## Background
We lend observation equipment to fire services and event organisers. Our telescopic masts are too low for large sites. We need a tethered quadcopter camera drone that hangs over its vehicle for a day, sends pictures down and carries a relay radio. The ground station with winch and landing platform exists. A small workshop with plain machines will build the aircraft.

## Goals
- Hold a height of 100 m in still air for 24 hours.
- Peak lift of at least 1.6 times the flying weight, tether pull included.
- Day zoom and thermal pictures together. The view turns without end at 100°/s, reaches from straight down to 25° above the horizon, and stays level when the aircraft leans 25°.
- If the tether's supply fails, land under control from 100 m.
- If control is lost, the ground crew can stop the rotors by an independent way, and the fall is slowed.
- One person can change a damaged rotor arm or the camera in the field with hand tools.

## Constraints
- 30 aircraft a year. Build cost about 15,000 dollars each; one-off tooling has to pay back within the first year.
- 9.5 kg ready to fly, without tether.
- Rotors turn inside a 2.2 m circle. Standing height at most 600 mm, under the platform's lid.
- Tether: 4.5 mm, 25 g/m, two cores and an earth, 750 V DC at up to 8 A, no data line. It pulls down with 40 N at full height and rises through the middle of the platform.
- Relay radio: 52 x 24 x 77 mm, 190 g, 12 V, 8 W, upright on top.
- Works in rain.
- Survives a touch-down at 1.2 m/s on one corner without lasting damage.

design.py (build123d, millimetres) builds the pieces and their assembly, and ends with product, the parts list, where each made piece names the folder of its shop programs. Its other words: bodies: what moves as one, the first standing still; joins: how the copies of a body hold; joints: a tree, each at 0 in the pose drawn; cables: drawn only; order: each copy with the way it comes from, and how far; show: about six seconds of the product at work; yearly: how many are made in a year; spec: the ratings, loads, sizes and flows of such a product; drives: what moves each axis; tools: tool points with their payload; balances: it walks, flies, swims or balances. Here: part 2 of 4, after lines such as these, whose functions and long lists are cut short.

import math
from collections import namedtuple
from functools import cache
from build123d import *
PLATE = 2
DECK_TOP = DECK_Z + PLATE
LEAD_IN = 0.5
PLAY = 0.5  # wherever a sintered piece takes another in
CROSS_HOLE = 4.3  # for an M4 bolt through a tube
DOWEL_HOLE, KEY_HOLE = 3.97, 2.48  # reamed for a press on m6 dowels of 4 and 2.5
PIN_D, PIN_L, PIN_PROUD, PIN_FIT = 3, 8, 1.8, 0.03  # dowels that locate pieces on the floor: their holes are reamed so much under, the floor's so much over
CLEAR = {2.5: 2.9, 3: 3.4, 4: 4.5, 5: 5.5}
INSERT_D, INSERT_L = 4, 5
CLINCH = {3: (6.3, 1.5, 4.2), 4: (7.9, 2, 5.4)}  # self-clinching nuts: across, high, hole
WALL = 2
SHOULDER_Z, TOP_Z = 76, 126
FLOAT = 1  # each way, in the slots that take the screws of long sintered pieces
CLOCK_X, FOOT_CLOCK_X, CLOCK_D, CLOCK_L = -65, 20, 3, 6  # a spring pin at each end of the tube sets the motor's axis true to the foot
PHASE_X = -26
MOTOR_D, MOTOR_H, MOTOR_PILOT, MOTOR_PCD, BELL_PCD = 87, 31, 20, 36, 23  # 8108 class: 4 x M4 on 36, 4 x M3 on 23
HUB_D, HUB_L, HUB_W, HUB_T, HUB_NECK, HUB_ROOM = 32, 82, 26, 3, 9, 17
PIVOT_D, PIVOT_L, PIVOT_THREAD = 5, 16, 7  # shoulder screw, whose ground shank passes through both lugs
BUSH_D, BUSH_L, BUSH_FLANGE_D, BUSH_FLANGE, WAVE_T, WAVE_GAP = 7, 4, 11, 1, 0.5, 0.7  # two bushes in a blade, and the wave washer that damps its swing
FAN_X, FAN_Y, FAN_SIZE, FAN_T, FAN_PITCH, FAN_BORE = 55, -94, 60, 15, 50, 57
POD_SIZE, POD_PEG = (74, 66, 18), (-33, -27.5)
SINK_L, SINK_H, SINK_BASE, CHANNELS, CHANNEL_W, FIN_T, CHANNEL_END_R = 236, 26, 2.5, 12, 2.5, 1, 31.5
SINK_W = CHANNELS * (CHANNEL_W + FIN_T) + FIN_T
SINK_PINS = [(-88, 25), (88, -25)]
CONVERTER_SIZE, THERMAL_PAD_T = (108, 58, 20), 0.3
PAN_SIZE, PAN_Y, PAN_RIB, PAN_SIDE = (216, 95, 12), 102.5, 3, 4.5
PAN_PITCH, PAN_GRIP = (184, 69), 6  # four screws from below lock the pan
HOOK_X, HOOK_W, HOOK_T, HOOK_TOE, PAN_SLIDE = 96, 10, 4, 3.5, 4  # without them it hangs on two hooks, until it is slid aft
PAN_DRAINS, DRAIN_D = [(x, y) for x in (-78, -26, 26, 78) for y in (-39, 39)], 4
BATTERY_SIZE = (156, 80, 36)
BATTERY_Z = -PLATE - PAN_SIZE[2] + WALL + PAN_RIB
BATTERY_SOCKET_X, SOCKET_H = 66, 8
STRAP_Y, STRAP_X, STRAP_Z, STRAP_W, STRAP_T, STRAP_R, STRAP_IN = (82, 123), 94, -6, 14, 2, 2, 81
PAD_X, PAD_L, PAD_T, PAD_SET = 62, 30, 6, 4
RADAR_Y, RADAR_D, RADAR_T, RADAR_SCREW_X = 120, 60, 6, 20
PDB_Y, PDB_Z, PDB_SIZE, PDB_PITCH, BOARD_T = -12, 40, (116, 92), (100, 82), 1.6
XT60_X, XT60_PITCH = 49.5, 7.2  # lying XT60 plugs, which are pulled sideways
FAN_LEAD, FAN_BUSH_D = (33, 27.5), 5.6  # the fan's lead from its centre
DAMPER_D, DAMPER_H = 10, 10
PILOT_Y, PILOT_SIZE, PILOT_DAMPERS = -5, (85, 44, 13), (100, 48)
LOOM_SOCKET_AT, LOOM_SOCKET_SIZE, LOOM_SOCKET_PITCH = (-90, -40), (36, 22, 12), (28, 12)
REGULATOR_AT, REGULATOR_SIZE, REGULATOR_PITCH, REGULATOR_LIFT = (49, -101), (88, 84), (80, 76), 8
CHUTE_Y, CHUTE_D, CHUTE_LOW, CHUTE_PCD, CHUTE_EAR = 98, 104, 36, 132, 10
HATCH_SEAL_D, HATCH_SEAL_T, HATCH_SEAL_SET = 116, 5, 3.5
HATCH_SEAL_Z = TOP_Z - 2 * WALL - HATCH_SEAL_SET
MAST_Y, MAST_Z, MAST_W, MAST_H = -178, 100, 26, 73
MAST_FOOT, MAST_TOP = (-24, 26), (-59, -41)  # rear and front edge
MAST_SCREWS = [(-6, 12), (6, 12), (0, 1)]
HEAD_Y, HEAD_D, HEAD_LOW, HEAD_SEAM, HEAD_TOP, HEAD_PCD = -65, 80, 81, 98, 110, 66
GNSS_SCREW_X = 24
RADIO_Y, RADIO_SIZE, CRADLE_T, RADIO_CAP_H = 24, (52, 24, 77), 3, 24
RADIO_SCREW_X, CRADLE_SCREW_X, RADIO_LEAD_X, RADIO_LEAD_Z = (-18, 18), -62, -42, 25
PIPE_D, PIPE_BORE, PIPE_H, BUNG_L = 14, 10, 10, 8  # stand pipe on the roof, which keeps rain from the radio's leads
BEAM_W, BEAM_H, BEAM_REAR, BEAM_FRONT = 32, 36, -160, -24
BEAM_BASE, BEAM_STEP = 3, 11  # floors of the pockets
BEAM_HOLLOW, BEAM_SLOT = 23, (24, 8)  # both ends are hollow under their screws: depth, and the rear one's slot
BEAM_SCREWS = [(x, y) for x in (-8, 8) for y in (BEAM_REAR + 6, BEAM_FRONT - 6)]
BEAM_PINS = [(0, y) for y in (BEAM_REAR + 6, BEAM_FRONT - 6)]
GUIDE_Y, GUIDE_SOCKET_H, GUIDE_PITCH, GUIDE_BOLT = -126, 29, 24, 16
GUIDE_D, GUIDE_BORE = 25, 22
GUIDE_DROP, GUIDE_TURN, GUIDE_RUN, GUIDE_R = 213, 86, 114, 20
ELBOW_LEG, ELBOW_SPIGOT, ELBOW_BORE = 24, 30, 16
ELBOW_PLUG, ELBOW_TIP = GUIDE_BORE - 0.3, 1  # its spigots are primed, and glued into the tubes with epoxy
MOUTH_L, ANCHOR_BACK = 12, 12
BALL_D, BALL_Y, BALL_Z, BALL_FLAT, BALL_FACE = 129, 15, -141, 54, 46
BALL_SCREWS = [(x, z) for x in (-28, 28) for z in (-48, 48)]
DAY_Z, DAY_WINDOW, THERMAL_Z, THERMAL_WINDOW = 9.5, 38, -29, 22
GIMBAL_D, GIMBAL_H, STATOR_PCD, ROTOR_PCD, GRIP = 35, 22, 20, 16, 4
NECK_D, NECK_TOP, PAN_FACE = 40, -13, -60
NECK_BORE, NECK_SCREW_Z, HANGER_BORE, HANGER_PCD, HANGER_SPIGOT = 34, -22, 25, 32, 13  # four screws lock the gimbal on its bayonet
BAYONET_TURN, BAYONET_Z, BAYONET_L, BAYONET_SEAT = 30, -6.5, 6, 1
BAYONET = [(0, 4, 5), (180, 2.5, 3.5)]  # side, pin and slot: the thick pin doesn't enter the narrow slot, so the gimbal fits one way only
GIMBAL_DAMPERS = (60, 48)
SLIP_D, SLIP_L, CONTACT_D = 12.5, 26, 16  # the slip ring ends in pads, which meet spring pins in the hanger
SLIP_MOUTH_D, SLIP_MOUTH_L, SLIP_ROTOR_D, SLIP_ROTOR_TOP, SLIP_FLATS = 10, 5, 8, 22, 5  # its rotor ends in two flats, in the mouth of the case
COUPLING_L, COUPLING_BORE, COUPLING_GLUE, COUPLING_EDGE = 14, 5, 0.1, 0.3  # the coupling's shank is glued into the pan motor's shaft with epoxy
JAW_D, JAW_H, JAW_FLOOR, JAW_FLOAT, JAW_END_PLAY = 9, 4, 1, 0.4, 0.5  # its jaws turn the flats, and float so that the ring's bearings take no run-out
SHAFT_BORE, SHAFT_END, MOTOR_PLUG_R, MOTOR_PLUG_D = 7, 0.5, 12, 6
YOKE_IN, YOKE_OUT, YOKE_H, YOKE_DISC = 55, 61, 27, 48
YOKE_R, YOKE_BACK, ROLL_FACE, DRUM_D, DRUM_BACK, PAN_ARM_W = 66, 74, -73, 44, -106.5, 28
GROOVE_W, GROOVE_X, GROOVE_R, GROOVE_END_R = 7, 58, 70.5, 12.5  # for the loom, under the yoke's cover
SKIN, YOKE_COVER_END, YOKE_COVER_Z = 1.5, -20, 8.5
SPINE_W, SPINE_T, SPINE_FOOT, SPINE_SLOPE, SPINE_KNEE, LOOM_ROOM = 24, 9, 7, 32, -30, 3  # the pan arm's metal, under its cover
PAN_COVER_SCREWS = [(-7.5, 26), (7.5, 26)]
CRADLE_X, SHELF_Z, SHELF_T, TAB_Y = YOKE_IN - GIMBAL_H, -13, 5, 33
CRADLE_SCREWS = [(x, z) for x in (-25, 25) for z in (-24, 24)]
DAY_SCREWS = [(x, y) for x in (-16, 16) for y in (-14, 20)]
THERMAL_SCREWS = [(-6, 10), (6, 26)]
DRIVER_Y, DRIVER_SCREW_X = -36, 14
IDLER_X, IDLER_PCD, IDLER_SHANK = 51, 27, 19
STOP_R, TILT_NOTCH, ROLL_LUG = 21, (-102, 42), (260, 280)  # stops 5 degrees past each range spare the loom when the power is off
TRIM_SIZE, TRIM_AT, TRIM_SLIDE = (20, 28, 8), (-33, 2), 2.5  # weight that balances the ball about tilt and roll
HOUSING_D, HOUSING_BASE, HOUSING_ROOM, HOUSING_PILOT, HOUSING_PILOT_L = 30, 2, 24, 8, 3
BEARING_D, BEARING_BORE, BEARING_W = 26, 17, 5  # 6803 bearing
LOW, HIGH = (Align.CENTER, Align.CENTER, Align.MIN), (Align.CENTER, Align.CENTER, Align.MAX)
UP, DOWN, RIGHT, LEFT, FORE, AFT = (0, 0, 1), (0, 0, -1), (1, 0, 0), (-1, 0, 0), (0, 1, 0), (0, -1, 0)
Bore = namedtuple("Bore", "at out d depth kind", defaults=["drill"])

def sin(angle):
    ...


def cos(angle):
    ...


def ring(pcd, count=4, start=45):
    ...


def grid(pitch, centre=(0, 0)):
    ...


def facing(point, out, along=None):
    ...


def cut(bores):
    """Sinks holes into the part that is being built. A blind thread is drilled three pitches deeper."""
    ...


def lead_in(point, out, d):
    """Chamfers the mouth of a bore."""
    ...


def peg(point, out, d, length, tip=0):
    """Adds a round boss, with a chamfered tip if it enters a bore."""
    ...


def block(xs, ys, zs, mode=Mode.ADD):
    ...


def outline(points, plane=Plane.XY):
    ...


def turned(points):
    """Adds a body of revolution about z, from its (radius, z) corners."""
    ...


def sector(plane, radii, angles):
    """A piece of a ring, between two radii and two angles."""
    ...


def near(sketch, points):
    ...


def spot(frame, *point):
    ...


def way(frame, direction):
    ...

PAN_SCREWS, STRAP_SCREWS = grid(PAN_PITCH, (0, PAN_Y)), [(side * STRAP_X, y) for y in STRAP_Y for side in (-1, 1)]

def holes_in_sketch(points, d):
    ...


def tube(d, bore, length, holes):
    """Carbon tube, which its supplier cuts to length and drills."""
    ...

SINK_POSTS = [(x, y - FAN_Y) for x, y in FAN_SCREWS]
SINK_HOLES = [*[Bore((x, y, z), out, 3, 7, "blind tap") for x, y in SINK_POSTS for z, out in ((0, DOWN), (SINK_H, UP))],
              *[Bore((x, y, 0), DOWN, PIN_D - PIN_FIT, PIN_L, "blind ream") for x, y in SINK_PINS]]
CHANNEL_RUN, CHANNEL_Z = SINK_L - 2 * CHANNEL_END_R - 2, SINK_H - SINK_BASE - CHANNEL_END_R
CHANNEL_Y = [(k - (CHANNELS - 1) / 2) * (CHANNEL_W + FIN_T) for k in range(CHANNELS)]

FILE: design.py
def make_heat_sink():
    """Lies fins down on the floor, so that its channels are the fans' duct; their round ends turn the air down to the outlets."""
    with BuildPart() as part:
        with BuildSketch() as sketch:
            RectangleRounded(SINK_L, SINK_W, 1)
            with Locations(*SINK_POSTS):
                Circle(4)
            for x, y in SINK_PINS:
                with Locations((x - math.copysign(4, x), math.copysign(FAN_PITCH / 2, y))):
                    SlotCenterToCenter(8, 8)
            fillet([v for v in sketch.vertices() if abs(abs(v.Y) - SINK_W / 2) < 0.01 and abs(v.X) < SINK_L / 2 - 5], 3.5)
        extrude(amount=SINK_H)
        with BuildSketch(*[Plane.XZ.offset(-y) for y in CHANNEL_Y]):
            with Locations((0, CHANNEL_Z)):
                SlotCenterToCenter(CHANNEL_RUN, 2 * CHANNEL_END_R)
        extrude(amount=CHANNEL_W / 2, both=True, mode=Mode.SUBTRACT)
        cut(SINK_HOLES)
    return part.part


def make_fan_pod():
    length, width, depth = POD_SIZE
    with BuildPart() as part:
        with BuildSketch():
            RectangleRounded(length, width, 6)
        extrude(amount=-depth)
        chamfer(part.edges().group_by(Axis.Z)[0], 1.5)
        with BuildSketch():
            RectangleRounded(length - 3, width - 4, 4.5)
        extrude(amount=-FAN_T, mode=Mode.SUBTRACT)
        with BuildSketch():  # grille
            with GridLocations(6, 1, 9, 1):
                Rectangle(4.2, FAN_SIZE)
            Circle(FAN_BORE / 2, mode=Mode.INTERSECT)
        extrude(amount=-depth, mode=Mode.SUBTRACT)
        for x, y in grid((FAN_PITCH, FAN_PITCH)):
            cut([Bore((x, y, -depth), DOWN, CLEAR[3], 3), Bore((x, y, -depth), DOWN, 6.4, 1)])
        # Bush that takes the fan's lead through the floor
        block((FAN_SIZE / 2 + PLAY, length / 2 - 1), (FAN_LEAD[1] - 3.5, width / 2 - 1.8), (-2.5, 0))
        peg((*FAN_LEAD, 0), UP, FAN_BUSH_D, PLATE + 1, 0.3)
        # A peg in the opposite corner clocks the pod
        block((-FAN_SIZE / 2 - PLAY, 1 - length / 2), (POD_PEG[1] + 3.5, 1.8 - width / 2), (-2.5, 0))
        peg((*POD_PEG, 0), UP, FAN_BUSH_D, PLATE - 0.2, 0.3)
        cut([Bore((*FAN_LEAD, PLATE + 1), UP, 3.4, PLATE + 3.5)])
    return part.part


def make_battery_pan():
    length, width, depth = PAN_SIZE
    floor = WALL - depth
    with BuildPart() as part:
        with BuildSketch():
            RectangleRounded(length, width, 14)
        extrude(amount=-depth)
        fillet(part.edges().group_by(Axis.Z)[0], 4)
        with BuildSketch():
            RectangleRounded(length - 2 * WALL, width - 2 * PAN_SIDE, 12)
        extrude(amount=floor, mode=Mode.SUBTRACT)
        for x in (-72, -36, 36, 72):  # ribs lift the battery, and let water pass their ends
            block((x - 1.5, x + 1.5), (-width / 2 + 12, width / 2 - 12), (floor, floor + PAN_RIB))
        for x, y in grid((BATTERY_SIZE[0] - 24, BATTERY_SIZE[1] + 7.5)):  # stops that locate it
            block((x - 7, x + 7), (y - 3, y + 3), (floor, -1))
        for x, y in grid((BATTERY_SIZE[0] + 4.5, 16)):
            block((x - 1.5, x + 1.5), (y - 4, y + 4), (floor, -1))
        for x, y in grid(PAN_PITCH):
            peg((x, y, 0), DOWN, 11, depth - 1)
            block((x - 4, x + 4), (y, math.copysign(width / 2 - 2, y)), (floor, 0))
            with BuildSketch(), Locations((x, y)):
                SlotCenterToCenter(FLOAT, CLEAR[3])
            extrude(amount=-depth, mode=Mode.SUBTRACT)
            cut([Bore((x, y, -depth), DOWN, 7.5, depth - PAN_GRIP)])
        for x, y in STRAP_SCREWS:
            peg((x, y - PAN_Y, STRAP_Z + PLATE), DOWN, 12, STRAP_Z + PLATE - floor + 1)
            cut([Bore((x, y - PAN_Y, STRAP_Z + PLATE), UP, INSERT_D, INSERT_L + 1.5)])
        stem, toe, low = HOOK_T / 2, HOOK_T / 2 + HOOK_TOE, PLATE + 0.4
        hook = [(-stem, floor - 1), (-stem, low + 3), (toe, low + 3), (toe, low + 0.8), (toe - 1, low), (stem, low), (stem, floor - 1)]
        for side in (-1, 1):
            extrude(outline(hook, Plane.YZ.offset(side * HOOK_X)), amount=HOOK_W / 2, both=True)
        radar = RADAR_Y - PAN_Y
        peg((0, radar, floor - 1), UP, 15, 2.2)  # a collar keeps water from the altimeter's lead
        cut([*[Bore((x, radar, floor), UP, CLEAR[3], WALL) for x in (-RADAR_SCREW_X, RADAR_SCREW_X)], Bore((0, radar, floor + 2), UP, 12, WALL + 2),
             *[Bore((x, y, floor), UP, DRAIN_D, WALL) for x, y in PAN_DRAINS]])
    return part.part


STRAP_H, STRAP_END = BATTERY_Z + BATTERY_SIZE[2] + PAD_SET - STRAP_Z, STRAP_X + 7


def make_battery_strap():
    """Holds the pack in its pan."""
    half = [(STRAP_END, 0), (STRAP_END, STRAP_T), (STRAP_IN + STRAP_T, STRAP_T), (STRAP_IN + STRAP_T, STRAP_H + STRAP_T)]
    under = [(STRAP_IN, STRAP_H), (STRAP_IN, 0)]
    both = lambda points: [(s * x, z) for s in (-1, 1) for x, z in points]
    with BuildPart() as part:
        with BuildSketch(Plane.XZ) as side:
            Polygon(*half, *[(-x, z) for x, z in half[::-1]], *[(-x, z) for x, z in under[::-1]], *under, align=None)
            fillet(near(side, both([half[2], under[0]])), STRAP_R)
            fillet(near(side, both([half[3], under[1]])), STRAP_R + STRAP_T)
        extrude(amount=STRAP_W / 2, both=True)
        cut(Bore((x, 0, STRAP_T), UP, CLEAR[3], STRAP_T) for x in (-STRAP_X, STRAP_X))
    return part.part


def make_battery_pad():
    """Foam between strap and battery, squeezed by a third."""
    with BuildPart() as part:
        with BuildSketch():
            RectangleRounded(PAD_L, STRAP_W, 2)
        extrude(amount=-PAD_T)
    return part.part


def bare_board(size, pitch):
    with BuildPart() as part:
        with BuildSketch():
            RectangleRounded(*size, 3)
            holes_in_sketch(grid(pitch), 3.2)
        extrude(amount=BOARD_T)
    return part.part


def make_distribution_board():
    return bare_board(PDB_SIZE, PDB_PITCH)


def make_regulator_board():
    return bare_board(REGULATOR_SIZE, REGULATOR_PITCH)


def make_autopilot_tray():
    with BuildPart() as part:
        with BuildSketch():
            RectangleRounded(PILOT_DAMPERS[0] + 12, PILOT_DAMPERS[1] + 12, 6)
            holes_in_sketch(grid(PILOT_DAMPERS), CLEAR[3])
            RectangleRounded(68, 30, 6, mode=Mode.SUBTRACT)
            with Locations(*[(0, side * (PILOT_SIZE[1] / 2 + 8)) for side in (-1, 1)]):
                RectangleRounded(PILOT_SIZE[0], 16, 4, mode=Mode.SUBTRACT)
        extrude(amount=PLATE)
    return part.part


# ---------------------------------------------------------------- mast and radio
def make_mast():
    (foot_rear, foot_front), (top_rear, top_front) = MAST_FOOT, MAST_TOP
    side = [(foot_rear, 0), (foot_front, 0), (foot_front, 8), (top_front, MAST_H + 1), (top_rear, MAST_H + 1)]
    low, high = Vector(0, foot_rear + 11, 2), Vector(0, top_rear + 10, MAST_H + 3)
    floor = HEAD_LOW + WALL
    skin = [(0, HEAD_LOW), (HEAD_D / 2 - 9, HEAD_LOW), (HEAD_D / 2, HEAD_SEAM - 3), (HEAD_D / 2, HEAD_SEAM)]
    with BuildSketch() as room:
        Circle(HEAD_D / 2)
        with PolarLocations(HEAD_PCD / 2 + 5, 3, 30):
            SlotCenterToCenter(10, 8, mode=Mode.SUBTRACT)
    with BuildPart() as hollow:
        turned([(0, HEAD_SEAM), (HEAD_D / 2 - WALL, HEAD_SEAM), (HEAD_D / 2 - WALL, HEAD_SEAM - 2.4), (HEAD_D / 2 - 10, floor), (0, floor)])
        extrude(room.sketch, amount=HEAD_TOP, mode=Mode.INTERSECT)
    with BuildPart() as head:
        turned([*skin, (0, HEAD_SEAM)])
        add(hollow.part, mode=Mode.SUBTRACT)
        for x, y in ring(HEAD_PCD, 3, 30):
            cut([Bore((x, y, HEAD_SEAM), UP, 2.5, 4), Bore((x, y, HEAD_SEAM - 4), UP, 5, 16)])
        cut(Bore((x, 0, floor), UP, CLEAR[3], WALL) for x in (-GNSS_SCREW_X, GNSS_SCREW_X))
    with BuildPart() as part:
        extrude(outline(side, Plane.YZ), amount=MAST_W / 2, both=True)
        # Two cheeks and a front brace are left round the cable tube; a window passes through the cheeks
        extrude(outline([(foot_rear - 9, 8), (foot_front - 6, 8), (top_front - 3, MAST_H - 2), (top_rear - 9, MAST_H - 2)], Plane.YZ), amount=MAST_W / 2 - 3, both=True, mode=Mode.SUBTRACT)
        with BuildSketch(Plane.YZ) as window:
            Polygon((-8, 14), (9, 14), (-20, 42), align=None)
            fillet(window.vertices(), 2.5)
        extrude(amount=MAST_W, both=True, mode=Mode.SUBTRACT)
        peg(low + Vector(0, -1, 2.5), high - low, 18, (high - low).length - 3)
        peg((0, HEAD_Y + 7, HEAD_LOW + 1), DOWN, 38, HEAD_LOW + 1 - MAST_H, 3)
        add(head.part.moved(Pos(0, HEAD_Y, 0)))
        cut([Bore(low - (high - low) * 0.1, low - high, 11, (high - low).length * 1.27), *[Bore((x, y, 0), DOWN, INSERT_D, INSERT_L + 1.5) for x, y in MAST_SCREWS]])
    return part.part


def make_mast_cap():
    radius, high = HEAD_D / 2, HEAD_TOP - HEAD_SEAM
    with BuildPart() as part:
        with BuildSketch(Plane.XZ) as side:
            Polygon((0, high - WALL), (radius - 7, high - WALL), (radius - WALL, 2.5), (radius - WALL, 0), (radius, 0), (radius, 3), (radius - 6, high), (0, high), align=None)
            fillet(near(side, [(radius - 6, high)]), 3)
        revolve(axis=Axis.Z)
        for x, y in ring(HEAD_PCD, 3, 30):
            peg((x, y, 0), UP, 6.5, high - 3.5)
            peg((0.94 * x, 0.94 * y, high - 4), UP, 5, 3)
        cut(Bore((x, y, 0), DOWN, 1.7, 7) for x, y in ring(HEAD_PCD, 3, 30))
    return part.part


def make_radio_cradle():
    x, y = RADIO_SIZE[0] / 2 + PLAY, RADIO_SIZE[1] / 2 + 1
    with BuildPart() as part:
        with BuildSketch():
            with Locations((-16, 0)):
                RectangleRounded(112, 36, 6)
        extrude(amount=CRADLE_T)
        with BuildSketch(Plane.XZ) as side:  # hood over the radio's plug, and the cheek opposite
            Polygon((-70, 0), (-x, 0), (-x, 46), (-x - 6, 46), (-x - 6, 31), (-70, 31), align=None)
            Polygon((x, 0), (x + 9, 0), (x + 9, 20), (x + 4, 27), (x, 27), align=None)
            fillet(near(side, [(-70, 31), (-x - 6, 46), (x + 9, 20)]), 2.5)
        extrude(amount=y, both=True)
        block((-56, -x), (2 - y, y - 2), (CRADLE_T, 29), Mode.SUBTRACT)
        for side in (-1, 1):
            for xs in ((-66, -58), (-55, -47), (-44, -36)):  # panels between ribs
                block(xs, (side * y, side * (y - 0.8)), (8, 27), Mode.SUBTRACT)
        for xs in ((-55, -50), (-36, -31)):  # drains
            block(xs, (-y, y), (CRADLE_T, CRADLE_T + 2.5), Mode.SUBTRACT)
        cut([*[Bore((at, 0, 0), DOWN, CLEAR[4], CRADLE_T) for at in RADIO_SCREW_X], Bore((RADIO_LEAD_X, 0, 0), DOWN, PIPE_D + 2 * PLAY, CRADLE_T),
             Bore((CRADLE_SCREW_X, 0, 0), DOWN, INSERT_D, INSERT_L + 2)])
    return part.part


def make_radio_cap():
    length, width = (size + PLAY for size in RADIO_SIZE[:2])
    with BuildPart() as part:
        with BuildSketch():
            RectangleRounded(length + 2 * WALL, width + 2 * WALL, 5)
        extrude(amount=WALL)
        fillet(part.edges().group_by(Axis.Z)[-1], 1.8)
        with BuildSketch():
            RectangleRounded(length + 2 * WALL, width + 2 * WALL, 5)
            RectangleRounded(length, width, 3, mode=Mode.SUBTRACT)
        extrude(amount=WALL - RADIO_CAP_H)
    return part.part


# ---------------------------------------------------------------- tether guide
BEAM_HOLES = [*[Bore((x, y - GUIDE_Y, BEAM_H), UP, 4, 9, "blind tap") for x, y in BEAM_SCREWS],
              *[Bore((x, y - GUIDE_Y, BEAM_H), UP, PIN_D - PIN_FIT, PIN_L, "blind ream") for x, y in BEAM_PINS]]
BEAM_UNDER_HOLES = [*[Bore((x, y, 0), DOWN, 3, 7.5, "blind tap") for x, y in grid((GUIDE_PITCH, GUIDE_PITCH))], Bore((0, 0, 0), DOWN, 16, BEAM_BASE)]

def make_tether_beam():
    rear, front = BEAM_REAR - GUIDE_Y, BEAM_FRONT - GUIDE_Y
    with BuildPart() as part:
        with BuildSketch():
            with Locations((0, (rear + front) / 2)):
                RectangleRounded(BEAM_W, front - rear, 8)
        extrude(amount=BEAM_H)
        with BuildSketch():  # the fans blow out through this window
            with Locations((0, (19 + front - 12) / 2)):
                RectangleRounded(BEAM_W - 5, front - 12 - 19, 5.5)
        extrude(amount=BEAM_H, mode=Mode.SUBTRACT)
        with BuildSketch(Plane.XY.offset(BEAM_BASE)):  # way for the lead
            with Locations((0, -3)):
                RectangleRounded(18, 38, 5.5)
        extrude(amount=BEAM_H, mode=Mode.SUBTRACT)
        with BuildSketch(Plane.XY.offset(BEAM_STEP)):  # room for the gland's nut
            with Locations((0, -3)):
                RectangleRounded(BEAM_W - 5, 38, 5.5)
        extrude(amount=BEAM_H, mode=Mode.SUBTRACT)
        with BuildSketch():  # hollow ends; the front one opens into the window
            with Locations((0, rear + 6)):
                SlotOverall(*BEAM_SLOT)
            with Locations((0, front - 2.5)):
                RectangleRounded(BEAM_W - 5, 25, 5.5, align=(Align.CENTER, Align.MAX))
        extrude(amount=BEAM_HOLLOW, mode=Mode.SUBTRACT)
        cut(BEAM_HOLES + BEAM_UNDER_HOLES)
    return part.part


SOCKET_HOLES = [Bore((x, y, -GUIDE_SOCKET_H), DOWN, CLEAR[3], GUIDE_SOCKET_H) for x, y in grid((GUIDE_PITCH, GUIDE_PITCH))]
SOCKET_SEATS = [Bore(hole.at, DOWN, 6, 5, "flat") for hole in SOCKET_HOLES]
SOCKET_CROSS = Bore((0, -BEAM_W / 2, -GUIDE_BOLT), AFT, CROSS_HOLE, BEAM_W)
SOCKET_BORE = GUIDE_D + 0.25


def make_tether_socket():
    with BuildPart() as part:
        with BuildSketch():
            RectangleRounded(BEAM_W, BEAM_W, 3)
            Circle(SOCKET_BORE / 2, mode=Mode.SUBTRACT)
        extrude(amount=-GUIDE_SOCKET_H)
        cut([*SOCKET_HOLES, *SOCKET_SEATS, SOCKET_CROSS])
        lead_in((0, 0, -GUIDE_SOCKET_H), DOWN, SOCKET_BORE + 2 * LEAD_IN)
    return part.part


GUIDE_PLUG, GUIDE_L, SPUR_L = GUIDE_BORE - PLAY, GUIDE_DROP - ELBOW_LEG, GUIDE_RUN - ELBOW_LEG
ELBOW_WAYS = [Vector(UP), Vector(0, sin(GUIDE_TURN), -cos(GUIDE_TURN))]


def make_tether_tube():
    return tube(GUIDE_D, GUIDE_BORE, GUIDE_L, [Bore((0, -GUIDE_D / 2, GUIDE_L - GUIDE_BOLT), AFT, CROSS_HOLE, GUIDE_D)])


def make_tether_spur():
    return tube(GUIDE_D, GUIDE_BORE, SPUR_L, [Bore((GUIDE_D / 2, 0, ANCHOR_BACK), RIGHT, 4.1, GUIDE_D)])


def make_tether_elbow():
    with BuildPart() as part:
        with BuildLine() as path:
            FilletPolyline(ELBOW_WAYS[0] * ELBOW_LEG, (0, 0, 0), ELBOW_WAYS[1] * ELBOW_LEG, radius=GUIDE_R)
        with BuildSketch(Plane.XY.offset(ELBOW_LEG)):
            Circle(GUIDE_D / 2)
            Circle(ELBOW_BORE / 2, mode=Mode.SUBTRACT)
        sweep(path=path.line)
        for out in ELBOW_WAYS:
            peg(out * ELBOW_LEG, out, ELBOW_PLUG, ELBOW_SPIGOT, ELBOW_TIP)
            cut([Bore(out * (ELBOW_LEG + ELBOW_SPIGOT), out, ELBOW_BORE, ELBOW_SPIGOT)])
            lead_in(out * (ELBOW_LEG + ELBOW_SPIGOT), out, ELBOW_BORE + 2 * LEAD_IN)
    return part.part


def make_tether_mouth():
    """Turns lead and load cord down on the centre line; the anchor pin holds it in the spur."""
    with BuildPart() as part:
        with Locations((0, MOUTH_L, 0)):
            Sphere(GUIDE_D / 2 - 0.1)
        peg((0, 0, 0), FORE, GUIDE_D, MOUTH_L, 0.4)
        peg((0, 0, 0), AFT, GUIDE_PLUG, 22, 1)
        peg((0, MOUTH_L, 0), DOWN, 16, 15, 1)
        with BuildLine(Plane.YZ) as path:
            FilletPolyline((-4, 0), (MOUTH_L, 0), (MOUTH_L, -16), radius=12)
        with BuildSketch(Plane.XZ.offset(4)):
            Circle(6)
        sweep(path=path.line, mode=Mode.SUBTRACT)
        cut([Bore((0, -22, 0), AFT, 16, 19), Bore((GUIDE_D / 2, -ANCHOR_BACK, 0), RIGHT, CLEAR[4], GUIDE_D)])
        lead_in((0, MOUTH_L, -15), DOWN, 13)
    return part.part


# ---------------------------------------------------------------- camera gimbal
def make_gimbal_plate():
    """Stands on four dampers inside the body."""
    with BuildPart() as part:
        with BuildSketch():
            RectangleRounded(GIMBAL_DAMPERS[0] + 12, GIMBAL_DAMPERS[1] + 12, 6)
            holes_in_sketch(grid(GIMBAL_DAMPERS), CLEAR[3])
            holes_in_sketch(ring(HANGER_PCD), CLEAR[2.5])
            Circle(HANGER_BORE / 2, mode=Mode.SUBTRACT)
        extrude(amount=PLATE)
    return part.part


HANGER_L, HANGER_PIN = DAMPER_H - NECK_TOP, NECK_BORE - 0.08
NECK_L, NECK_SEAT, NECK_ROOM = NECK_TOP - PAN_FACE - 1, GIMBAL_H - 1, GIMBAL_D + 1.5
AROUND = ring(2)
HANGER_HOLES = [*[Bore((x, y, HANGER_L), UP, 2.5, 7, "blind tap") for x, y in ring(HANGER_PCD)],
                *[Bore((x * NECK_BORE / 2, y * NECK_BORE / 2, NECK_SCREW_Z - NECK_TOP), (x, y, 0), 3, (NECK_BORE - HANGER_BORE) / 2 + 0.2, "tap") for x, y in AROUND]]
BAYONET_PINS = [facing((NECK_D / 2 * cos(side - BAYONET_TURN / 2), NECK_D / 2 * sin(side - BAYONET_TURN / 2), NECK_L + BAYONET_Z), (-cos(side - BAYONET_TURN / 2), -sin(side - BAYONET_TURN / 2), 0))
                for side, _, _ in BAYONET]
NECK_HOLES = [*[Bore((x * NECK_D / 2, y * NECK_D / 2, NECK_L + NECK_SCREW_Z - NECK_TOP), (x, y, 0), 3.2, (NECK_D - NECK_BORE) / 2 + 0.2) for x, y in AROUND],
              *[Bore((x, y, NECK_SEAT), DOWN, CLEAR[2.5], GRIP) for x, y in ring(STATOR_PCD)], Bore((0, MOTOR_PLUG_R, NECK_SEAT), DOWN, MOTOR_PLUG_D, GRIP),
              *[Bore(spot(pin, 0, 0, 0), way(pin, DOWN), d, (NECK_D - NECK_BORE) / 2 + 0.3, "ream") for pin, d in zip(BAYONET_PINS, (DOWEL_HOLE, KEY_HOLE))]]


def bayonet_slot(side, width):
    """A J in the spigot's wall: up, across, and down into a seat in which the gimbal hangs without its screws."""
    half = round((NECK_BORE - 3) / 2 * sin(BAYONET_TURN / 2), 1)
    corners = [Vector(half, -HANGER_SPIGOT - 4), Vector(half, BAYONET_Z), Vector(-half, BAYONET_Z), Vector(-half, BAYONET_Z - BAYONET_SEAT)]
    with BuildSketch(Plane.YZ.rotated((0, 0, side)).offset(NECK_BORE / 2)) as sketch:
        for start, end in zip(corners, corners[1:]):
            SlotCenterPoint((start + end) / 2, end, width)
    return sketch.sketch


def make_gimbal_hanger():
    """Stays on the aircraft when the gimbal is taken off its spigot."""
    outer, pin, bore = NECK_D / 2, HANGER_PIN / 2, HANGER_BORE / 2
    with BuildPart() as part:
        turned([(bore + LEAD_IN, -HANGER_SPIGOT), (pin - LEAD_IN, -HANGER_SPIGOT), (pin, LEAD_IN - HANGER_SPIGOT), (pin, 0), (outer, 0), (outer, HANGER_L - LEAD_IN), (outer - LEAD_IN, HANGER_L),
                (bore + LEAD_IN, HANGER_L), (bore, HANGER_L - LEAD_IN), (bore, LEAD_IN - HANGER_SPIGOT)])
        cut(HANGER_HOLES)
        for side, _, width in BAYONET:
            extrude(bayonet_slot(side, width), amount=-NECK_BORE / 4, mode=Mode.SUBTRACT)
    return part.part


def make_gimbal_neck():
    outer, room, bore, web = NECK_D / 2, NECK_ROOM / 2, NECK_BORE / 2, NECK_SEAT + GRIP
    with BuildPart() as part:
        turned([(room + LEAD_IN, 0), (outer - LEAD_IN, 0), (outer, LEAD_IN), (outer, NECK_L - LEAD_IN), (outer - LEAD_IN, NECK_L), (bore + LEAD_IN, NECK_L), (bore, NECK_L - LEAD_IN),
                (bore, web), (SLIP_D / 2, web), (SLIP_D / 2, NECK_SEAT), (room, NECK_SEAT), (room, LEAD_IN)])
        cut(NECK_HOLES)
    return part.part


COUPLING_D, JAW_TOP, JAW_GAP = SHAFT_BORE - COUPLING_GLUE, JAW_FLOOR + JAW_H, SLIP_FLATS + 2 * JAW_FLOAT


def make_slip_ring_coupling():
    """Stands on the end of the pan motor's hollow shaft and turns the slip ring's rotor, whose leads run down its bore."""
    bore, shank, head, gap, edge = COUPLING_BORE / 2, COUPLING_D / 2, JAW_D / 2, JAW_GAP / 2, COUPLING_EDGE
    flank = [(gap, JAW_FLOOR), (gap, JAW_TOP - LEAD_IN), (gap + LEAD_IN, JAW_TOP)]
    with BuildPart() as part:
        turned([(bore, edge - COUPLING_L), (bore + edge, -COUPLING_L), (shank - edge, -COUPLING_L), (shank, edge - COUPLING_L), (shank, 0), (head, 0),
                (head, JAW_TOP - edge), (head - edge, JAW_TOP), (bore, JAW_TOP)])
        extrude(outline(flank + [(-y, z) for y, z in flank[::-1]], Plane.YZ), amount=JAW_D, both=True, mode=Mode.SUBTRACT)
    return part.part


def motor_screw_holes(face, pcd, into, thick):
    """Four counterbored holes through a wall behind a gimbal motor's face; into: 1 on the rotor's side, -1 on the stator's."""
    out = tuple(round(v) for v in way(face, (0, 0, into)))
    return [bore for x, y in ring(pcd) for bore in (Bore(spot(face, x, y, into * thick), out, 5, thick - GRIP, "flat"), Bore(spot(face, x, y, into * GRIP), out, CLEAR[2.5], GRIP))]


PAD_TOP, ROLL_SEAT = PAN_FACE - BALL_Z, ROLL_FACE - GIMBAL_H
SPINE_BACK, SPINE_END, PAD_GROOVE = ROLL_SEAT - SPINE_FOOT, -SPINE_W / 2, (6.4, 4)


def on_slope(offset, y=None, z=None):
    """A point of the pan arm's sloping back, or of a line an offset above it, from its y or its z."""
    rise = sin(SPINE_SLOPE) / cos(SPINE_SLOPE)
    knee = PAD_TOP + offset / cos(SPINE_SLOPE)
    return (y, knee + (y - SPINE_KNEE) * rise) if z is None else (SPINE_KNEE + (z - knee) / rise, z)


PAD_HOLES = motor_screw_holes(facing((0, -BALL_Y, PAD_TOP), DOWN), ROTOR_PCD, 1, SPINE_T + 3)
SPINE_HOLES = [*motor_screw_holes(facing((0, ROLL_SEAT, 0), FORE), STATOR_PCD, -1, SPINE_FOOT), Bore((0, SPINE_BACK, 0), AFT, SHAFT_BORE, SPINE_FOOT),
               Bore((0, SPINE_BACK, MOTOR_PLUG_R), AFT, MOTOR_PLUG_D, SPINE_FOOT), *[Bore((x, SPINE_BACK, z), AFT, 2.5, SPINE_FOOT + 2, "tap") for x, z in PAN_COVER_SCREWS]]


def pan_arm_side():
    front, low = NECK_D / 2 - BALL_Y, PAD_TOP - SPINE_T
    inner = [on_slope(-SPINE_T, y=ROLL_SEAT), on_slope(-SPINE_T, z=low)]
    with BuildSketch() as sketch:
        Polygon((front, low), (front, PAD_TOP), (SPINE_KNEE, PAD_TOP), on_slope(0, y=SPINE_BACK), (SPINE_BACK, SPINE_END), (ROLL_SEAT, SPINE_END), *inner, align=None)
        fillet(near(sketch, inner), 10)
    return Plane.YZ * sketch.sketch


def pan_arm_plan(back=SPINE_BACK):
    with BuildSketch(Plane.XY.offset(PAD_TOP)) as sketch:
        with Locations((0, -BALL_Y)):
            Circle(NECK_D / 2)
            Rectangle(SPINE_W, -BALL_Y - back, align=(Align.CENTER, Align.MAX))
        fillet(sketch.vertices().filter_by_position(Axis.Y, -BALL_Y - NECK_D / 2, -BALL_Y - 1), 5.5)
    return sketch.sketch


def pad_groove():
    """Takes the loom out from under the pan motor."""
    with BuildSketch(Plane.XY.offset(PAD_TOP)) as sketch:
        SlotCenterPoint((0, -BALL_Y - 13), (0, -BALL_Y), PAD_GROOVE[0])
    return sketch.sketch


def make_pan_arm():
    with BuildPart() as part:
        extrude(pan_arm_side(), amount=NECK_D / 2, both=True)
        extrude(pan_arm_plan(), amount=SPINE_END - PAD_TOP, mode=Mode.INTERSECT)
        extrude(pad_groove(), amount=-PAD_GROOVE[1], mode=Mode.SUBTRACT)
        cut(PAD_HOLES + SPINE_HOLES)
    return part.part


def make_pan_cover():
    """Slides on from behind, over the pan arm, its loom and the roll motor."""
    front, tip, room = ROLL_FACE - 3, -BALL_Y - NECK_D / 2 - 2, SPINE_BACK - LOOM_ROOM
    side = [(tip, PAD_TOP), on_slope(LOOM_ROOM + SKIN, z=PAD_TOP), on_slope(LOOM_ROOM + SKIN, y=DRUM_BACK), (DRUM_BACK, 0), (front, 0), on_slope(-SPINE_T, y=front), on_slope(-SPINE_T, y=tip)]
    hollow = [on_slope(LOOM_ROOM, y=0), on_slope(LOOM_ROOM, y=room), (room, 0), (0, 0)]
    with BuildPart() as part:
        extrude(outline(side, Plane.YZ), amount=PAN_ARM_W / 2, both=True)
        peg((0, front, 0), AFT, DRUM_D, front - DRUM_BACK, 1)
        extrude(outline(hollow, Plane.YZ), amount=(SPINE_W + PLAY) / 2, both=True, mode=Mode.SUBTRACT)
        cut([Bore((0, front, 0), FORE, GIMBAL_D + 2, front - room)])
        lead_in((0, front, 0), FORE, GIMBAL_D + 2 + 2 * LEAD_IN)
        extrude(sector(Plane.XZ.offset(1 - front), (STOP_R - 2, DRUM_D / 2), ROLL_LUG), amount=9, dir=FORE)  # the yoke's band meets this roll stop
        for x, z in PAN_COVER_SCREWS:
            peg((x, SPINE_BACK, z), AFT, 6.5, LOOM_ROOM + 1)
        cut(Bore((x, DRUM_BACK, z), AFT, CLEAR[2.5], LOOM_ROOM + SKIN) for x, z in PAN_COVER_SCREWS)
    return part.part


def yoke_plan(width, radius, back, corner):
    """A round back between two flat sides."""
    with BuildSketch() as sketch:
        Circle(radius)
        with Locations((0, YOKE_DISC / 2)):
            Rectangle(2 * width, YOKE_DISC / 2 - back, align=(Align.CENTER, Align.MAX), mode=Mode.INTERSECT)
        fillet(near(sketch, [(side * width, -radius / 2) for side in (-1, 1)]), corner)
    return sketch.sketch


def yoke_outside(grow=0):
    return yoke_plan(YOKE_OUT + grow, YOKE_BACK + grow, ROLL_FACE - grow, 10 + grow)


def yoke_band():
    with BuildSketch() as sketch:
        add(yoke_outside())
        add(yoke_plan(YOKE_IN, YOKE_R, -2 * YOKE_R, 8), mode=Mode.SUBTRACT)
    return sketch.sketch


def yoke_side(notch=None, back=-2 * YOKE_R):
    """A pivot's disc on the band; the ends of a notch in it are the tilt stops."""
    with BuildSketch() as sketch:
        Circle(YOKE_DISC / 2)
        Rectangle(-back, YOKE_H, align=(Align.MAX, Align.CENTER))
        fillet(sketch.vertices().filter_by_position(Axis.X, -YOKE_DISC / 2 + 1, -1), 3)
        if notch:
            add(sector(Plane.XY, (STOP_R - 3.5, YOKE_DISC), notch), mode=Mode.SUBTRACT)
            fillet(near(sketch, [((STOP_R - 3.5) * cos(angle), (STOP_R - 3.5) * sin(angle)) for angle in notch]), 3)
    return Plane.YZ * sketch.sketch


GROOVE_PATH = [(-GROOVE_X - GROOVE_END_R, 0), (-GROOVE_X - GROOVE_END_R, -math.sqrt((GROOVE_R + GROOVE_END_R) ** 2 - (GROOVE_X + GROOVE_END_R) ** 2)), (0, -GROOVE_R - GROOVE_END_R)]
YOKE_COVER_SCREWS = [facing((-YOKE_OUT, -30, YOKE_COVER_Z), LEFT), facing((-YOKE_BACK * sin(22), -YOKE_BACK * cos(22), YOKE_COVER_Z), (-sin(22), -cos(22), 0))]
YOKE_WALL = YOKE_OUT - YOKE_IN
YOKE_LEFT_HOLES = [*motor_screw_holes(facing((-YOKE_IN, 0, 0), RIGHT), STATOR_PCD, -1, YOKE_WALL),
                   Bore((-YOKE_OUT, 0, 0), LEFT, SHAFT_BORE, YOKE_WALL), Bore((-YOKE_OUT, -MOTOR_PLUG_R, 0), LEFT, MOTOR_PLUG_D, YOKE_WALL)]
YOKE_RIGHT_HOLES = [Bore((YOKE_OUT, 0, 0), RIGHT, IDLER_SHANK, YOKE_WALL, "ream"), *[Bore((YOKE_OUT, y, z), RIGHT, 2.5, YOKE_WALL, "tap") for y, z in ring(IDLER_PCD, 3, 0)]]
YOKE_BACK_HOLES = [*motor_screw_holes(facing((0, ROLL_FACE, 0), FORE), ROTOR_PCD, 1, YOKE_BACK - YOKE_R), Bore((0, 1 - YOKE_R, 0), FORE, SHAFT_BORE, YOKE_BACK - YOKE_R)]
YOKE_COVER_HOLES = [Bore(spot(screw, 0, 0, 0), way(screw, UP), 2.5, YOKE_BACK - YOKE_R + 0.2, "tap") for screw in YOKE_COVER_SCREWS]


def make_yoke():
    with BuildPart() as sides:
        extrude(yoke_side(), amount=YOKE_OUT, dir=LEFT)
        extrude(yoke_side(TILT_NOTCH), amount=YOKE_OUT, dir=RIGHT)
    with BuildPart() as part:
        extrude(yoke_band(), amount=YOKE_DISC / 2, both=True)
        add(sides.part, mode=Mode.INTERSECT)
        with BuildSketch():  # groove from the tilt motor's shaft to the roll motor's
            with BuildLine(mode=Mode.PRIVATE):
                straight, bend = Line(*GROOVE_PATH[:2]), RadiusArc(*GROOVE_PATH[1:], -GROOVE_R - GROOVE_END_R)
            for path in (straight, bend):
                SlotArc(path, 2 * GROOVE_END_R)
        extrude(amount=GROOVE_W / 2, both=True, mode=Mode.SUBTRACT)
        cut(YOKE_LEFT_HOLES + YOKE_RIGHT_HOLES + YOKE_BACK_HOLES + YOKE_COVER_HOLES)
    return part.part


def make_yoke_cover():
    """Shuts the loom in the yoke's groove, and hides the tilt motor's screws."""
    with BuildPart() as part:
        extrude(yoke_outside(SKIN), amount=YOKE_DISC / 2, both=True)
        extrude(yoke_outside(), amount=YOKE_DISC / 2, both=True, mode=Mode.SUBTRACT)
        extrude(Pos(YOKE_COVER_END, 0, 0) * yoke_side(), amount=YOKE_OUT, dir=LEFT, mode=Mode.INTERSECT)
        peg((-YOKE_OUT, 0, 0), LEFT, YOKE_DISC - 6, SKIN + 1, 1)
        cut([Bore((-YOKE_OUT, 0, 0), RIGHT, STATOR_PCD + 8, 1), *[Bore(spot(screw, 0, 0, SKIN), way(screw, UP), CLEAR[2.5], 2 * SKIN) for screw in YOKE_COVER_SCREWS]])
    return part.part


IDLER_STEP = YOKE_OUT - IDLER_X
IDLER_HOLES = [Bore((x, y, SKIN), UP, CLEAR[2.5], SKIN) for x, y in ring(IDLER_PCD, 3, 0)]
IDLER_PILOT, IDLER_JOURNAL = IDLER_SHANK - 0.05, BEARING_BORE - 0.02  # slip fits: the pin draws out, and frees the ball


def make_idler_pin():
    """Carries the ball's right side; its flange covers the tilt stops."""
    outer, shank, journal, tip = YOKE_DISC / 2, IDLER_PILOT / 2, IDLER_JOURNAL / 2, -IDLER_STEP - BEARING_W
    with BuildPart() as part:
        turned([(0, SKIN), (outer - LEAD_IN, SKIN), (outer, SKIN - LEAD_IN), (outer, 0), (shank, 0), (shank, -IDLER_STEP), (journal, -IDLER_STEP),
                (journal, tip + LEAD_IN), (journal - LEAD_IN, tip), (6, tip), (6, -3), (0, -3)])
        cut(IDLER_HOLES)
    return part.part


HOUSING_L, HOUSING_SEAT = IDLER_X - CRADLE_X, BEARING_D + 0.02  # a press would pinch so thin a bearing, so it is bonded
HOUSING_SCREWS = ring(ROTOR_PCD, 4, 0)
HOUSING_HOLES = [Bore((x, y, 0), DOWN, 2.5, HOUSING_BASE) for x, y in HOUSING_SCREWS]


def make_idler_housing():
    """Holds the idler bearing on the cradle."""
    outer, seat, room, pilot = HOUSING_D / 2, HOUSING_SEAT / 2, HOUSING_ROOM / 2, (HOUSING_PILOT - PLAY) / 2
    with BuildPart() as part:
        turned([(0, -HOUSING_PILOT_L), (pilot - LEAD_IN, -HOUSING_PILOT_L), (pilot, LEAD_IN - HOUSING_PILOT_L), (pilot, 0), (outer, 0), (outer, HOUSING_L - LEAD_IN), (outer - LEAD_IN, HOUSING_L), (seat + LEAD_IN, HOUSING_L),
                (seat, HOUSING_L - LEAD_IN), (seat, HOUSING_L - BEARING_W), (room, HOUSING_L - BEARING_W), (room, HOUSING_BASE), (0, HOUSING_BASE)])
        cut(HOUSING_HOLES)
    return part.part


def make_camera_cradle():
    """Joins tilt motor, cameras, controller, trim weight and the ball's front shell."""
    under = SHELF_Z - SHELF_T
    with BuildPart() as part:
        block((-CRADLE_X, CRADLE_X), (DRIVER_Y, TAB_Y), (under, SHELF_Z))
        block((-18, 18), (DRIVER_Y, DRIVER_Y + 5), (under, 6))
        for side in (-1, 1):
            wall = outline([(-18, under), (TAB_Y, under), (TAB_Y, 29), (20, 29), (-8, 18), (-18, 8)], Plane.YZ.offset(side * CRADLE_X))
            extrude(wall, amount=GRIP, dir=(-side, 0, 0))
            for zs in ((17, 29), (-29, under)):
                block((side * 21.2, side * CRADLE_X), (TAB_Y - 3, TAB_Y), zs)
        for y, z in HOUSING_SCREWS:
            peg((CRADLE_X, y, z), LEFT, 5.5, 2 * GRIP)
        # Seat for the trim weight, which slides on a ledge
        ledge = TRIM_AT[1] - TRIM_SIZE[1] / 2 - PLAY / 2
        block((CRADLE_X - 2 * GRIP, CRADLE_X), (DRIVER_Y, -18), (under, TRIM_AT[1] + 5))
        block((CRADLE_X, CRADLE_X + TRIM_SIZE[2]), (DRIVER_Y, -20), (ledge - 2, ledge))
        cut([Bore((CRADLE_X, *TRIM_AT), RIGHT, INSERT_D, 2 * GRIP)])
        cut([Bore((CRADLE_X, 0, 0), RIGHT, HOUSING_PILOT, GRIP), *[Bore((CRADLE_X, y, z), RIGHT, 1.7, 2 * GRIP) for y, z in HOUSING_SCREWS],
             *[Bore((CRADLE_X, y, z), RIGHT, 5, GRIP) for y, z in ring(ROTOR_PCD)],  # the driver reaches the rotor's screws through these
             Bore((-CRADLE_X, 0, 0), LEFT, 8, GRIP), *[Bore((-CRADLE_X, y, z), LEFT, CLEAR[2.5], GRIP) for y, z in ring(ROTOR_PCD)],
             *[Bore((x, TAB_Y, z), FORE, 3.2, 3) for x, z in CRADLE_SCREWS], *[Bore((x, y, SHELF_Z), UP, CLEAR[2.5], SHELF_T) for x, y in DAY_SCREWS + THERMAL_SCREWS],
             *[Bore((x, y, SHELF_Z), UP, 5, 3) for x, y in THERMAL_SCREWS], *[Bore((x, DRIVER_Y, 0), AFT, 1.7, 5) for x in (-DRIVER_SCREW_X, DRIVER_SCREW_X)]])
    return part.part


def make_trim_weight():
    """Is slid along its slot until the ball stays where it is put with the power off."""
    with BuildPart() as part:
        with BuildSketch():
            RectangleRounded(*TRIM_SIZE[:2], 6)
            SlotCenterToCenter(2 * TRIM_SLIDE, CLEAR[3], mode=Mode.SUBTRACT)
        extrude(amount=TRIM_SIZE[2])
    return part.part


@cache
def ball(inset=0):
    with BuildPart() as part:
        Sphere(BALL_D / 2 - inset, rotation=(90, 0, 0))
        block((inset - BALL_FLAT, BALL_FLAT - inset), (-BALL_D, BALL_FACE - inset), (-BALL_D, BALL_D), Mode.INTERSECT)
    return part.part


def ball_half(side):
    """The ball's wall and screw bosses, ahead of the seam (1) or behind it (-1)."""
    with BuildPart() as bosses:
        for x, z in BALL_SCREWS:
            peg((x, 0, z), (0, side, 0), 9, BALL_D / 2)
        add(ball(1), mode=Mode.INTERSECT)
    with BuildPart() as part:
        add(ball())
        add(ball(WALL), mode=Mode.SUBTRACT)
        block((-BALL_D, BALL_D), (0, side * BALL_D), (-BALL_D, BALL_D), Mode.INTERSECT)
        add(bosses.part)
        cut([Bore((-BALL_FLAT, 0, 0), LEFT, GIMBAL_D + 2, WALL), Bore((BALL_FLAT, 0, 0), RIGHT, 22, WALL)])
    return part.part


def make_ball_front():
    with BuildPart() as part:
        add(ball_half(1))
        for x, z in CRADLE_SCREWS:
            peg((x, TAB_Y, z), FORE, 8, BALL_FACE - TAB_Y - 1)
        peg((BALL_FLAT - 1, STOP_R, 0), RIGHT, 5, 4.5, 0.3)  # meets the tilt stops
        for z, d in ((DAY_Z, DAY_WINDOW), (THERMAL_Z, THERMAL_WINDOW)):  # rebates for the windows
            peg((0, BALL_FACE - 3.5, z), FORE, d + 4, 2)
            cut([Bore((0, BALL_FACE, z), FORE, d + PLAY, 2), Bore((0, BALL_FACE, z), FORE, d - 4, 4)])
        cut([*[Bore((x, 0, z), AFT, 2.3, 11) for x, z in BALL_SCREWS], *[Bore((x, TAB_Y, z), AFT, 2.3, 8.5) for x, z in CRADLE_SCREWS]])
    return part.part


def make_ball_rear():
    def seam_ring(outer):
        with BuildSketch(Plane.XZ) as sketch:
            Circle(BALL_D / 2 - outer)
            Circle(BALL_D / 2 - 4.2, mode=Mode.SUBTRACT)
            Rectangle(2 * BALL_FLAT - 10, BALL_D, mode=Mode.INTERSECT)
        return sketch.sketch

    with BuildPart() as part:
        add(ball_half(-1))
        extrude(seam_ring(1), amount=3, dir=AFT)
        extrude(seam_ring(WALL + PLAY), amount=2.5, dir=FORE)  # lip inside the front shell
        for x, z in BALL_SCREWS:
            cut([Bore((x, 0, z), FORE, 3.2, 4), Bore((x, -4, z), FORE, 6.2, BALL_D / 2)])
    return part.part


# ---------------------------------------------------------------- bought parts
CAP_HEAD = {2.5: (4.5, 2.5, 2), 3: (5.5, 3, 2.5), 4: (7, 4, 3), 5: (8.5, 5, 4)}  # ISO 4762: across, high, key
BUTTON_HEAD = {2.5: (4.7, 1.4, 1.5), 3: (5.7, 1.65, 2), 4: (7.6, 2.2, 2.5)}  # ISO 7380
PAN_HEAD = {2.2: (4.2, 1.8, 1.5), 2.9: (5.5, 2.4, 2)}
LOCK_NUT = {3: (5.5, 2.4, 4), 4: (7, 3.2, 5)}  # ISO 10511: across flats, thread, height


@cache
def make_screw(name):
    kind, size = name.split()
    d, length = map(float, size.lstrip("M").split("x"))
    across, high, key = {"ISO4762": CAP_HEAD, "ISO7380": BUTTON_HEAD, "TAPPING": PAN_HEAD}[kind][d]
    r, head = d / 2, across / 2
    crown = {"ISO4762": [(head, 0.9 * high), (0.9 * head, high)], "ISO7380": [(head, 0.15 * high), (0.8 * head, 0.62 * high), (0.45 * head, high)],
             "TAPPING": [(head, 0.55 * high), (0.65 * head, high)]}[kind]
    point = [(0.2 * r, -length), (r, 0.8 * d - length)] if kind == "TAPPING" else [(0.77 * r, -length), (r, 0.12 * d - length)]
    with BuildPart() as part:
        turned([(0, -length), *point, (r, 0), (head, 0), *crown, (0, high)])
        with BuildSketch(Plane.XY.offset(high)):
            RegularPolygon(key / 2, 6, major_radius=False)
        extrude(amount=-0.55 * high, mode=Mode.SUBTRACT)
    return part.part


def make_shoulder_screw():
    shank, tip = (PIVOT_D - 0.02) / 2, -PIVOT_L - PIVOT_THREAD
    with BuildPart() as part:
        turned([(0, tip), (1.6, tip), (2, tip + 0.4), (2, -PIVOT_L), (shank, -PIVOT_L), (shank, 0), (4.5, 0), (4.5, 2.1), (4.1, 2.5), (0, 2.5)])
        with BuildSketch(Plane.XY.offset(2.5)):
            RegularPolygon(2.5 / 2, 6, major_radius=False)
        extrude(amount=-2, mode=Mode.SUBTRACT)
    return part.part


def make_bush():
    bore, outer, flange, end = PIVOT_D / 2 + 0.02, BUSH_D / 2, BUSH_FLANGE_D / 2, BUSH_FLANGE - BUSH_L
    with BuildPart() as part:
        turned([(bore, end), (outer - 0.3, end), (outer, end + LEAD_IN), (outer, 0), (flange, 0), (flange, BUSH_FLANGE), (bore + 0.3, BUSH_FLANGE), (bore, BUSH_FLANGE - 0.3)])
    return part.part


@cache
def make_nut(d, flats, high, collar=0):
    with BuildPart() as part:
        with BuildSketch():
            RegularPolygon(flats / 2, 6, major_radius=False)
        extrude(amount=high)
        if collar:
            peg((0, 0, high), UP, 0.94 * flats, collar - high, 0.4)
        cut([Bore((0, 0, 0), DOWN, d, high + collar)])
    return part.part


@cache
def make_sleeve(outer, bore, low, high):
    with BuildPart() as part:
        turned([(bore / 2, low), (outer / 2, low), (outer / 2, high), (bore / 2, high)])
    return part.part


def make_clinch_nut(d):
    across, high, shank = CLINCH[d]
    with BuildPart() as part:
        turned([(d / 2, -0.9), (shank / 2, -0.9), (shank / 2, 0), (across / 2, 0), (across / 2, high), (d / 2, high)])
    return part.part


def make_standoff(high, holes):
    with BuildPart() as part:
        with BuildSketch():
            RegularPolygon(5.5 / 2, 6, major_radius=False, rotation=30)
        extrude(amount=high)
        cut(holes)
    return part.part


def make_spring_pin():
    with BuildPart() as part:
        r = CLOCK_D / 2
        turned([(r - 0.6, 0), (r - 0.3, 0), (r, -0.6), (r, 0.6 - CLOCK_L), (r - 0.3, -CLOCK_L), (r - 0.6, -CLOCK_L)])
        block((-0.18, 0.18), (-CLOCK_D, 0), (-CLOCK_L, 0), Mode.SUBTRACT)
    return part.part


@cache
def make_dowel(d, length):
    with BuildPart() as part:
        turned([(0, 0), (0.4 * d, 0), (d / 2, d / 10), (d / 2, length - d / 10), (0.4 * d, length), (0, length)])
    return part.part


def make_case(size, holes, radius=3):
    """A bought module in its case, standing on z = 0."""
    with BuildPart() as part:
        with BuildSketch():
            RectangleRounded(*size[:2], radius)
        extrude(amount=size[2])
        chamfer(part.edges().group_by(Axis.Z)[-1], 1)
        cut(holes)
    return part.part


def make_puck(d, high, holes):
    with BuildPart() as part:
        peg((0, 0, 0), UP, d, high, 1)
        cut(holes)
    return part.part


def tapped(points, d, depth, z=0, out=DOWN):
    return [Bore((x, y, z), out, d, depth) for x, y in points]


def with_sockets(case, sockets):
    """Adds keyed sockets, each (x, y, z, length, width, height), to a module."""
    with BuildPart() as part:
        add(case)
        for x, y, z, *size in sockets:
            with Locations((x, y, z)):
                Box(*size, align=LOW)
                with Locations((0, 0, size[2])):
                    Box(size[0] - 2, size[1] - 2, 2, align=HIGH, mode=Mode.SUBTRACT)
    return part.part


def recess(point, out, width, high):
    """Sinks a keyed socket into the part that is being built."""
    with Locations(facing(point, out)):
        Box(width, high, 2, align=HIGH, mode=Mode.SUBTRACT)


MOTOR_HOLES = tapped(ring(MOTOR_PCD), 4, 7)
BELL_HOLES = tapped(ring(BELL_PCD), 3, 5.6, MOTOR_H, UP)
MOTOR_BEARING_Z = (1, 20)


def make_motor_base():
    with BuildPart() as part:
        turned([(8.5, -2), (MOTOR_PILOT / 2 - 0.5, -2), (MOTOR_PILOT / 2 - 0.03, -1.5), (MOTOR_PILOT / 2 - 0.03, 0), (30, 0), (33, 8), (15, 8), (15, 25), (12, 25), (12, 20), (10.5, 20), (10.5, 6), (12, 6), (12, 1), (8.5, 1)])
        cut([*MOTOR_HOLES, Bore((PHASE_X, 0, 0), DOWN, 7, 8)])
        with BuildSketch():
            with PolarLocations(31, 3, -90, 270):
                SlotOverall(20, 12, rotation=90)
        extrude(amount=5.5, mode=Mode.SUBTRACT)
    return part.part

def make_motor_windings():
    with BuildPart() as part:
        with BuildSketch(Plane.XY.offset(12)):
            Circle(31)
            with PolarLocations(35, 36):
                Rectangle(10, 4.4)
            Circle(15, mode=Mode.SUBTRACT)
        extrude(amount=12)
    return part.part


def make_motor_bell():
    r = MOTOR_D / 2
    with BuildPart() as part:
        turned([(0, -1), (7.48, -1), (7.48, 25.2), (15, 25.2), (17, 27.5), (r - 3, 25.5), (r - 3, 8.6), (r - 0.6, 8.6), (r, 9.2), (r, 27), (r - 1, 28), (HUB_D / 2, MOTOR_H),
                (4.98, MOTOR_H), (4.98, MOTOR_H + 3.5), (4.5, MOTOR_H + 4), (0, MOTOR_H + 4)])
        with BuildSketch(Plane.XY.offset(25)):
            with PolarLocations(29, 6):
                Trapezoid(28, 16, 62, rotation=90)
        extrude(amount=7, mode=Mode.SUBTRACT)
        cut(BELL_HOLES)
    return part.part


def make_lamp():
    with BuildPart() as part:
        turned([(0, -3.5), (2.5, -3.2), (4, -2.2), (4, 0), (5.5, 0), (5.5, 5), (0, 5)])
    return part.part


def make_fan_frame():
    with BuildPart() as part:
        with BuildSketch():
            RectangleRounded(FAN_SIZE, FAN_SIZE, 4.2)
            Circle(FAN_BORE / 2, mode=Mode.SUBTRACT)
            holes_in_sketch(grid((FAN_PITCH, FAN_PITCH)), 4.3)
        extrude(amount=FAN_T)
        with BuildSketch():
            Circle(14.5)
            with PolarLocations(21, 3):
                Rectangle(16, 3.8)
        extrude(amount=2.4)
    return part.part


def make_fan_rotor():
    with BuildPart() as part:
        peg((0, 0, 2.4), UP, 29, FAN_T - 3, 1)
        with Locations((0, 0, FAN_T / 2 + 1)), PolarLocations(20, 7):
            Box(13.5, 13, 0.8, rotation=(40, 0, 0))
    return part.part


def make_converter():
    """An upright socket for the tether's side, and a terminal with an entry at each end for the bus."""
    top = CONVERTER_SIZE[2]
    with BuildPart() as part:
        add(with_sockets(make_case(CONVERTER_SIZE, []), [(0, -20, top, 26, 10, 6)]))
        block((-13, 13), (13, 27), (top, top + 8))
        for side in (-1, 1):
            cut(Bore((side * 13, 20 + y, top + 4), (side, 0, 0), 5, 6) for y in (-XT60_PITCH / 2, XT60_PITCH / 2))
        for x, y in grid((FAN_PITCH, FAN_PITCH)):
            cut([Bore((x, y, 0), DOWN, CLEAR[3], 4)])
            block((x - 4.5, x + 4.5), (y - 4.5, y + 4.5), (4, top), Mode.SUBTRACT)
    return part.part


def make_thermal_pad():
    with BuildPart() as part:
        with BuildSketch():
            RectangleRounded(*CONVERTER_SIZE[:2], 3)
            holes_in_sketch(grid((FAN_PITCH, FAN_PITCH)), CLEAR[3])
        extrude(amount=THERMAL_PAD_T)
    return part.part


def make_parachute():
    with BuildPart() as part:
        peg((0, 0, TOP_Z - 4 - DECK_TOP), DOWN, CHUTE_D, TOP_Z - 4 - CHUTE_LOW, 3)
        peg((0, 0, HATCH_SEAL_Z - DECK_TOP), DOWN, HATCH_SEAL_D, 2)
        with BuildSketch():
            for angle in (45, -45):
                SlotCenterToCenter(CHUTE_PCD, 12, rotation=angle)
            holes_in_sketch(ring(CHUTE_PCD), CLEAR[4])
        extrude(amount=CHUTE_EAR)
    return part.part


def make_battery():
    """An XT90 socket for the main leads, and a small one for the charger and the switch."""
    top = BATTERY_SIZE[2]
    return with_sockets(make_case(BATTERY_SIZE, [], 5), [(-BATTERY_SOCKET_X, 0, top, 11, 22, SOCKET_H), (BATTERY_SOCKET_X, 0, top, 7, 16, SOCKET_H)])


def make_button():
    with BuildPart() as part:
        turned([(0, -30), (10, -30), (10, -16), (11, -16), (11, 0), (14, 0), (14, 3), (12.5, 5), (9, 5), (9, 4.2), (8.5, 4.2), (8.5, 6), (0, 6.5)])
        with Locations((0, 0, -30)), GridLocations(1.6, 6, 2, 3):
            Box(0.5, 2.8, 7, align=HIGH)
    return part.part


def make_service_socket():
    with BuildPart() as part:
        turned([(0, -19), (4.2, -19), (4.2, -15), (8, -15), (8, 0), (10, 0), (10, 3.4), (9.4, 4), (6, 4), (6, -5), (4.2, -5), (4.2, 3), (0, 3)])
        cut(tapped(ring(5.5), 1, 5, 3, UP))
    return part.part


def make_led():
    with BuildPart() as part:
        turned([(0, 0), (2.9, 0), (2.9, 1), (2.5, 1), (2.5, 6.1), (1.8, 7.9), (0, 8.6)])
        block((-1.5, 1.5), (-0.25, 0.25), (-4, 0))
    return part.part


def make_radio():
    length, width, high = RADIO_SIZE
    with BuildPart() as part:
        add(make_case(RADIO_SIZE, RADIO_HOLES))
        block((3 - length / 2, 9 - length / 2), (-width / 2 - 1, 1 - width / 2), (0, high - RADIO_CAP_H))  # the lid's flange, with its screws
        for z in (11, 27, 43):
            peg((6 - length / 2, -width / 2 - 1, z), AFT, 4, 1.2, 0.4)
        recess((-length / 2, 0, RADIO_LEAD_Z - CRADLE_T), LEFT, 9, 9)
    return part.part


def make_bung():
    """Grips the radio's lead, and is squeezed into the stand pipe."""
    outer = PIPE_BORE / 2 + 0.2
    with BuildPart() as part:
        turned([(2, -BUNG_L), (outer - 0.6, -BUNG_L), (outer, 1 - BUNG_L), (outer, 0), (6.5, 0), (6.5, 1.5), (2, 1.5)])
    return part.part


def make_loom_socket():
    """With the cover's plug latched in its front."""
    with BuildPart() as part:
        add(make_case(LOOM_SOCKET_SIZE, LOOM_SOCKET_HOLES))
        block((-14, 14), (LOOM_SOCKET_SIZE[1] / 2, LOOM_SOCKET_SIZE[1] / 2 + 10), (2, 11))
        block((-4, 4), (LOOM_SOCKET_SIZE[1] / 2, LOOM_SOCKET_SIZE[1] / 2 + 8), (11, 13))
    return part.part


def make_stub_aerial():
    with BuildPart() as part:
        turned([(0, -14), (3, -14), (3, 0), (5, 0), (5, 5), (2, 7), (1.5, 14), (0, 14)])
    return part.part
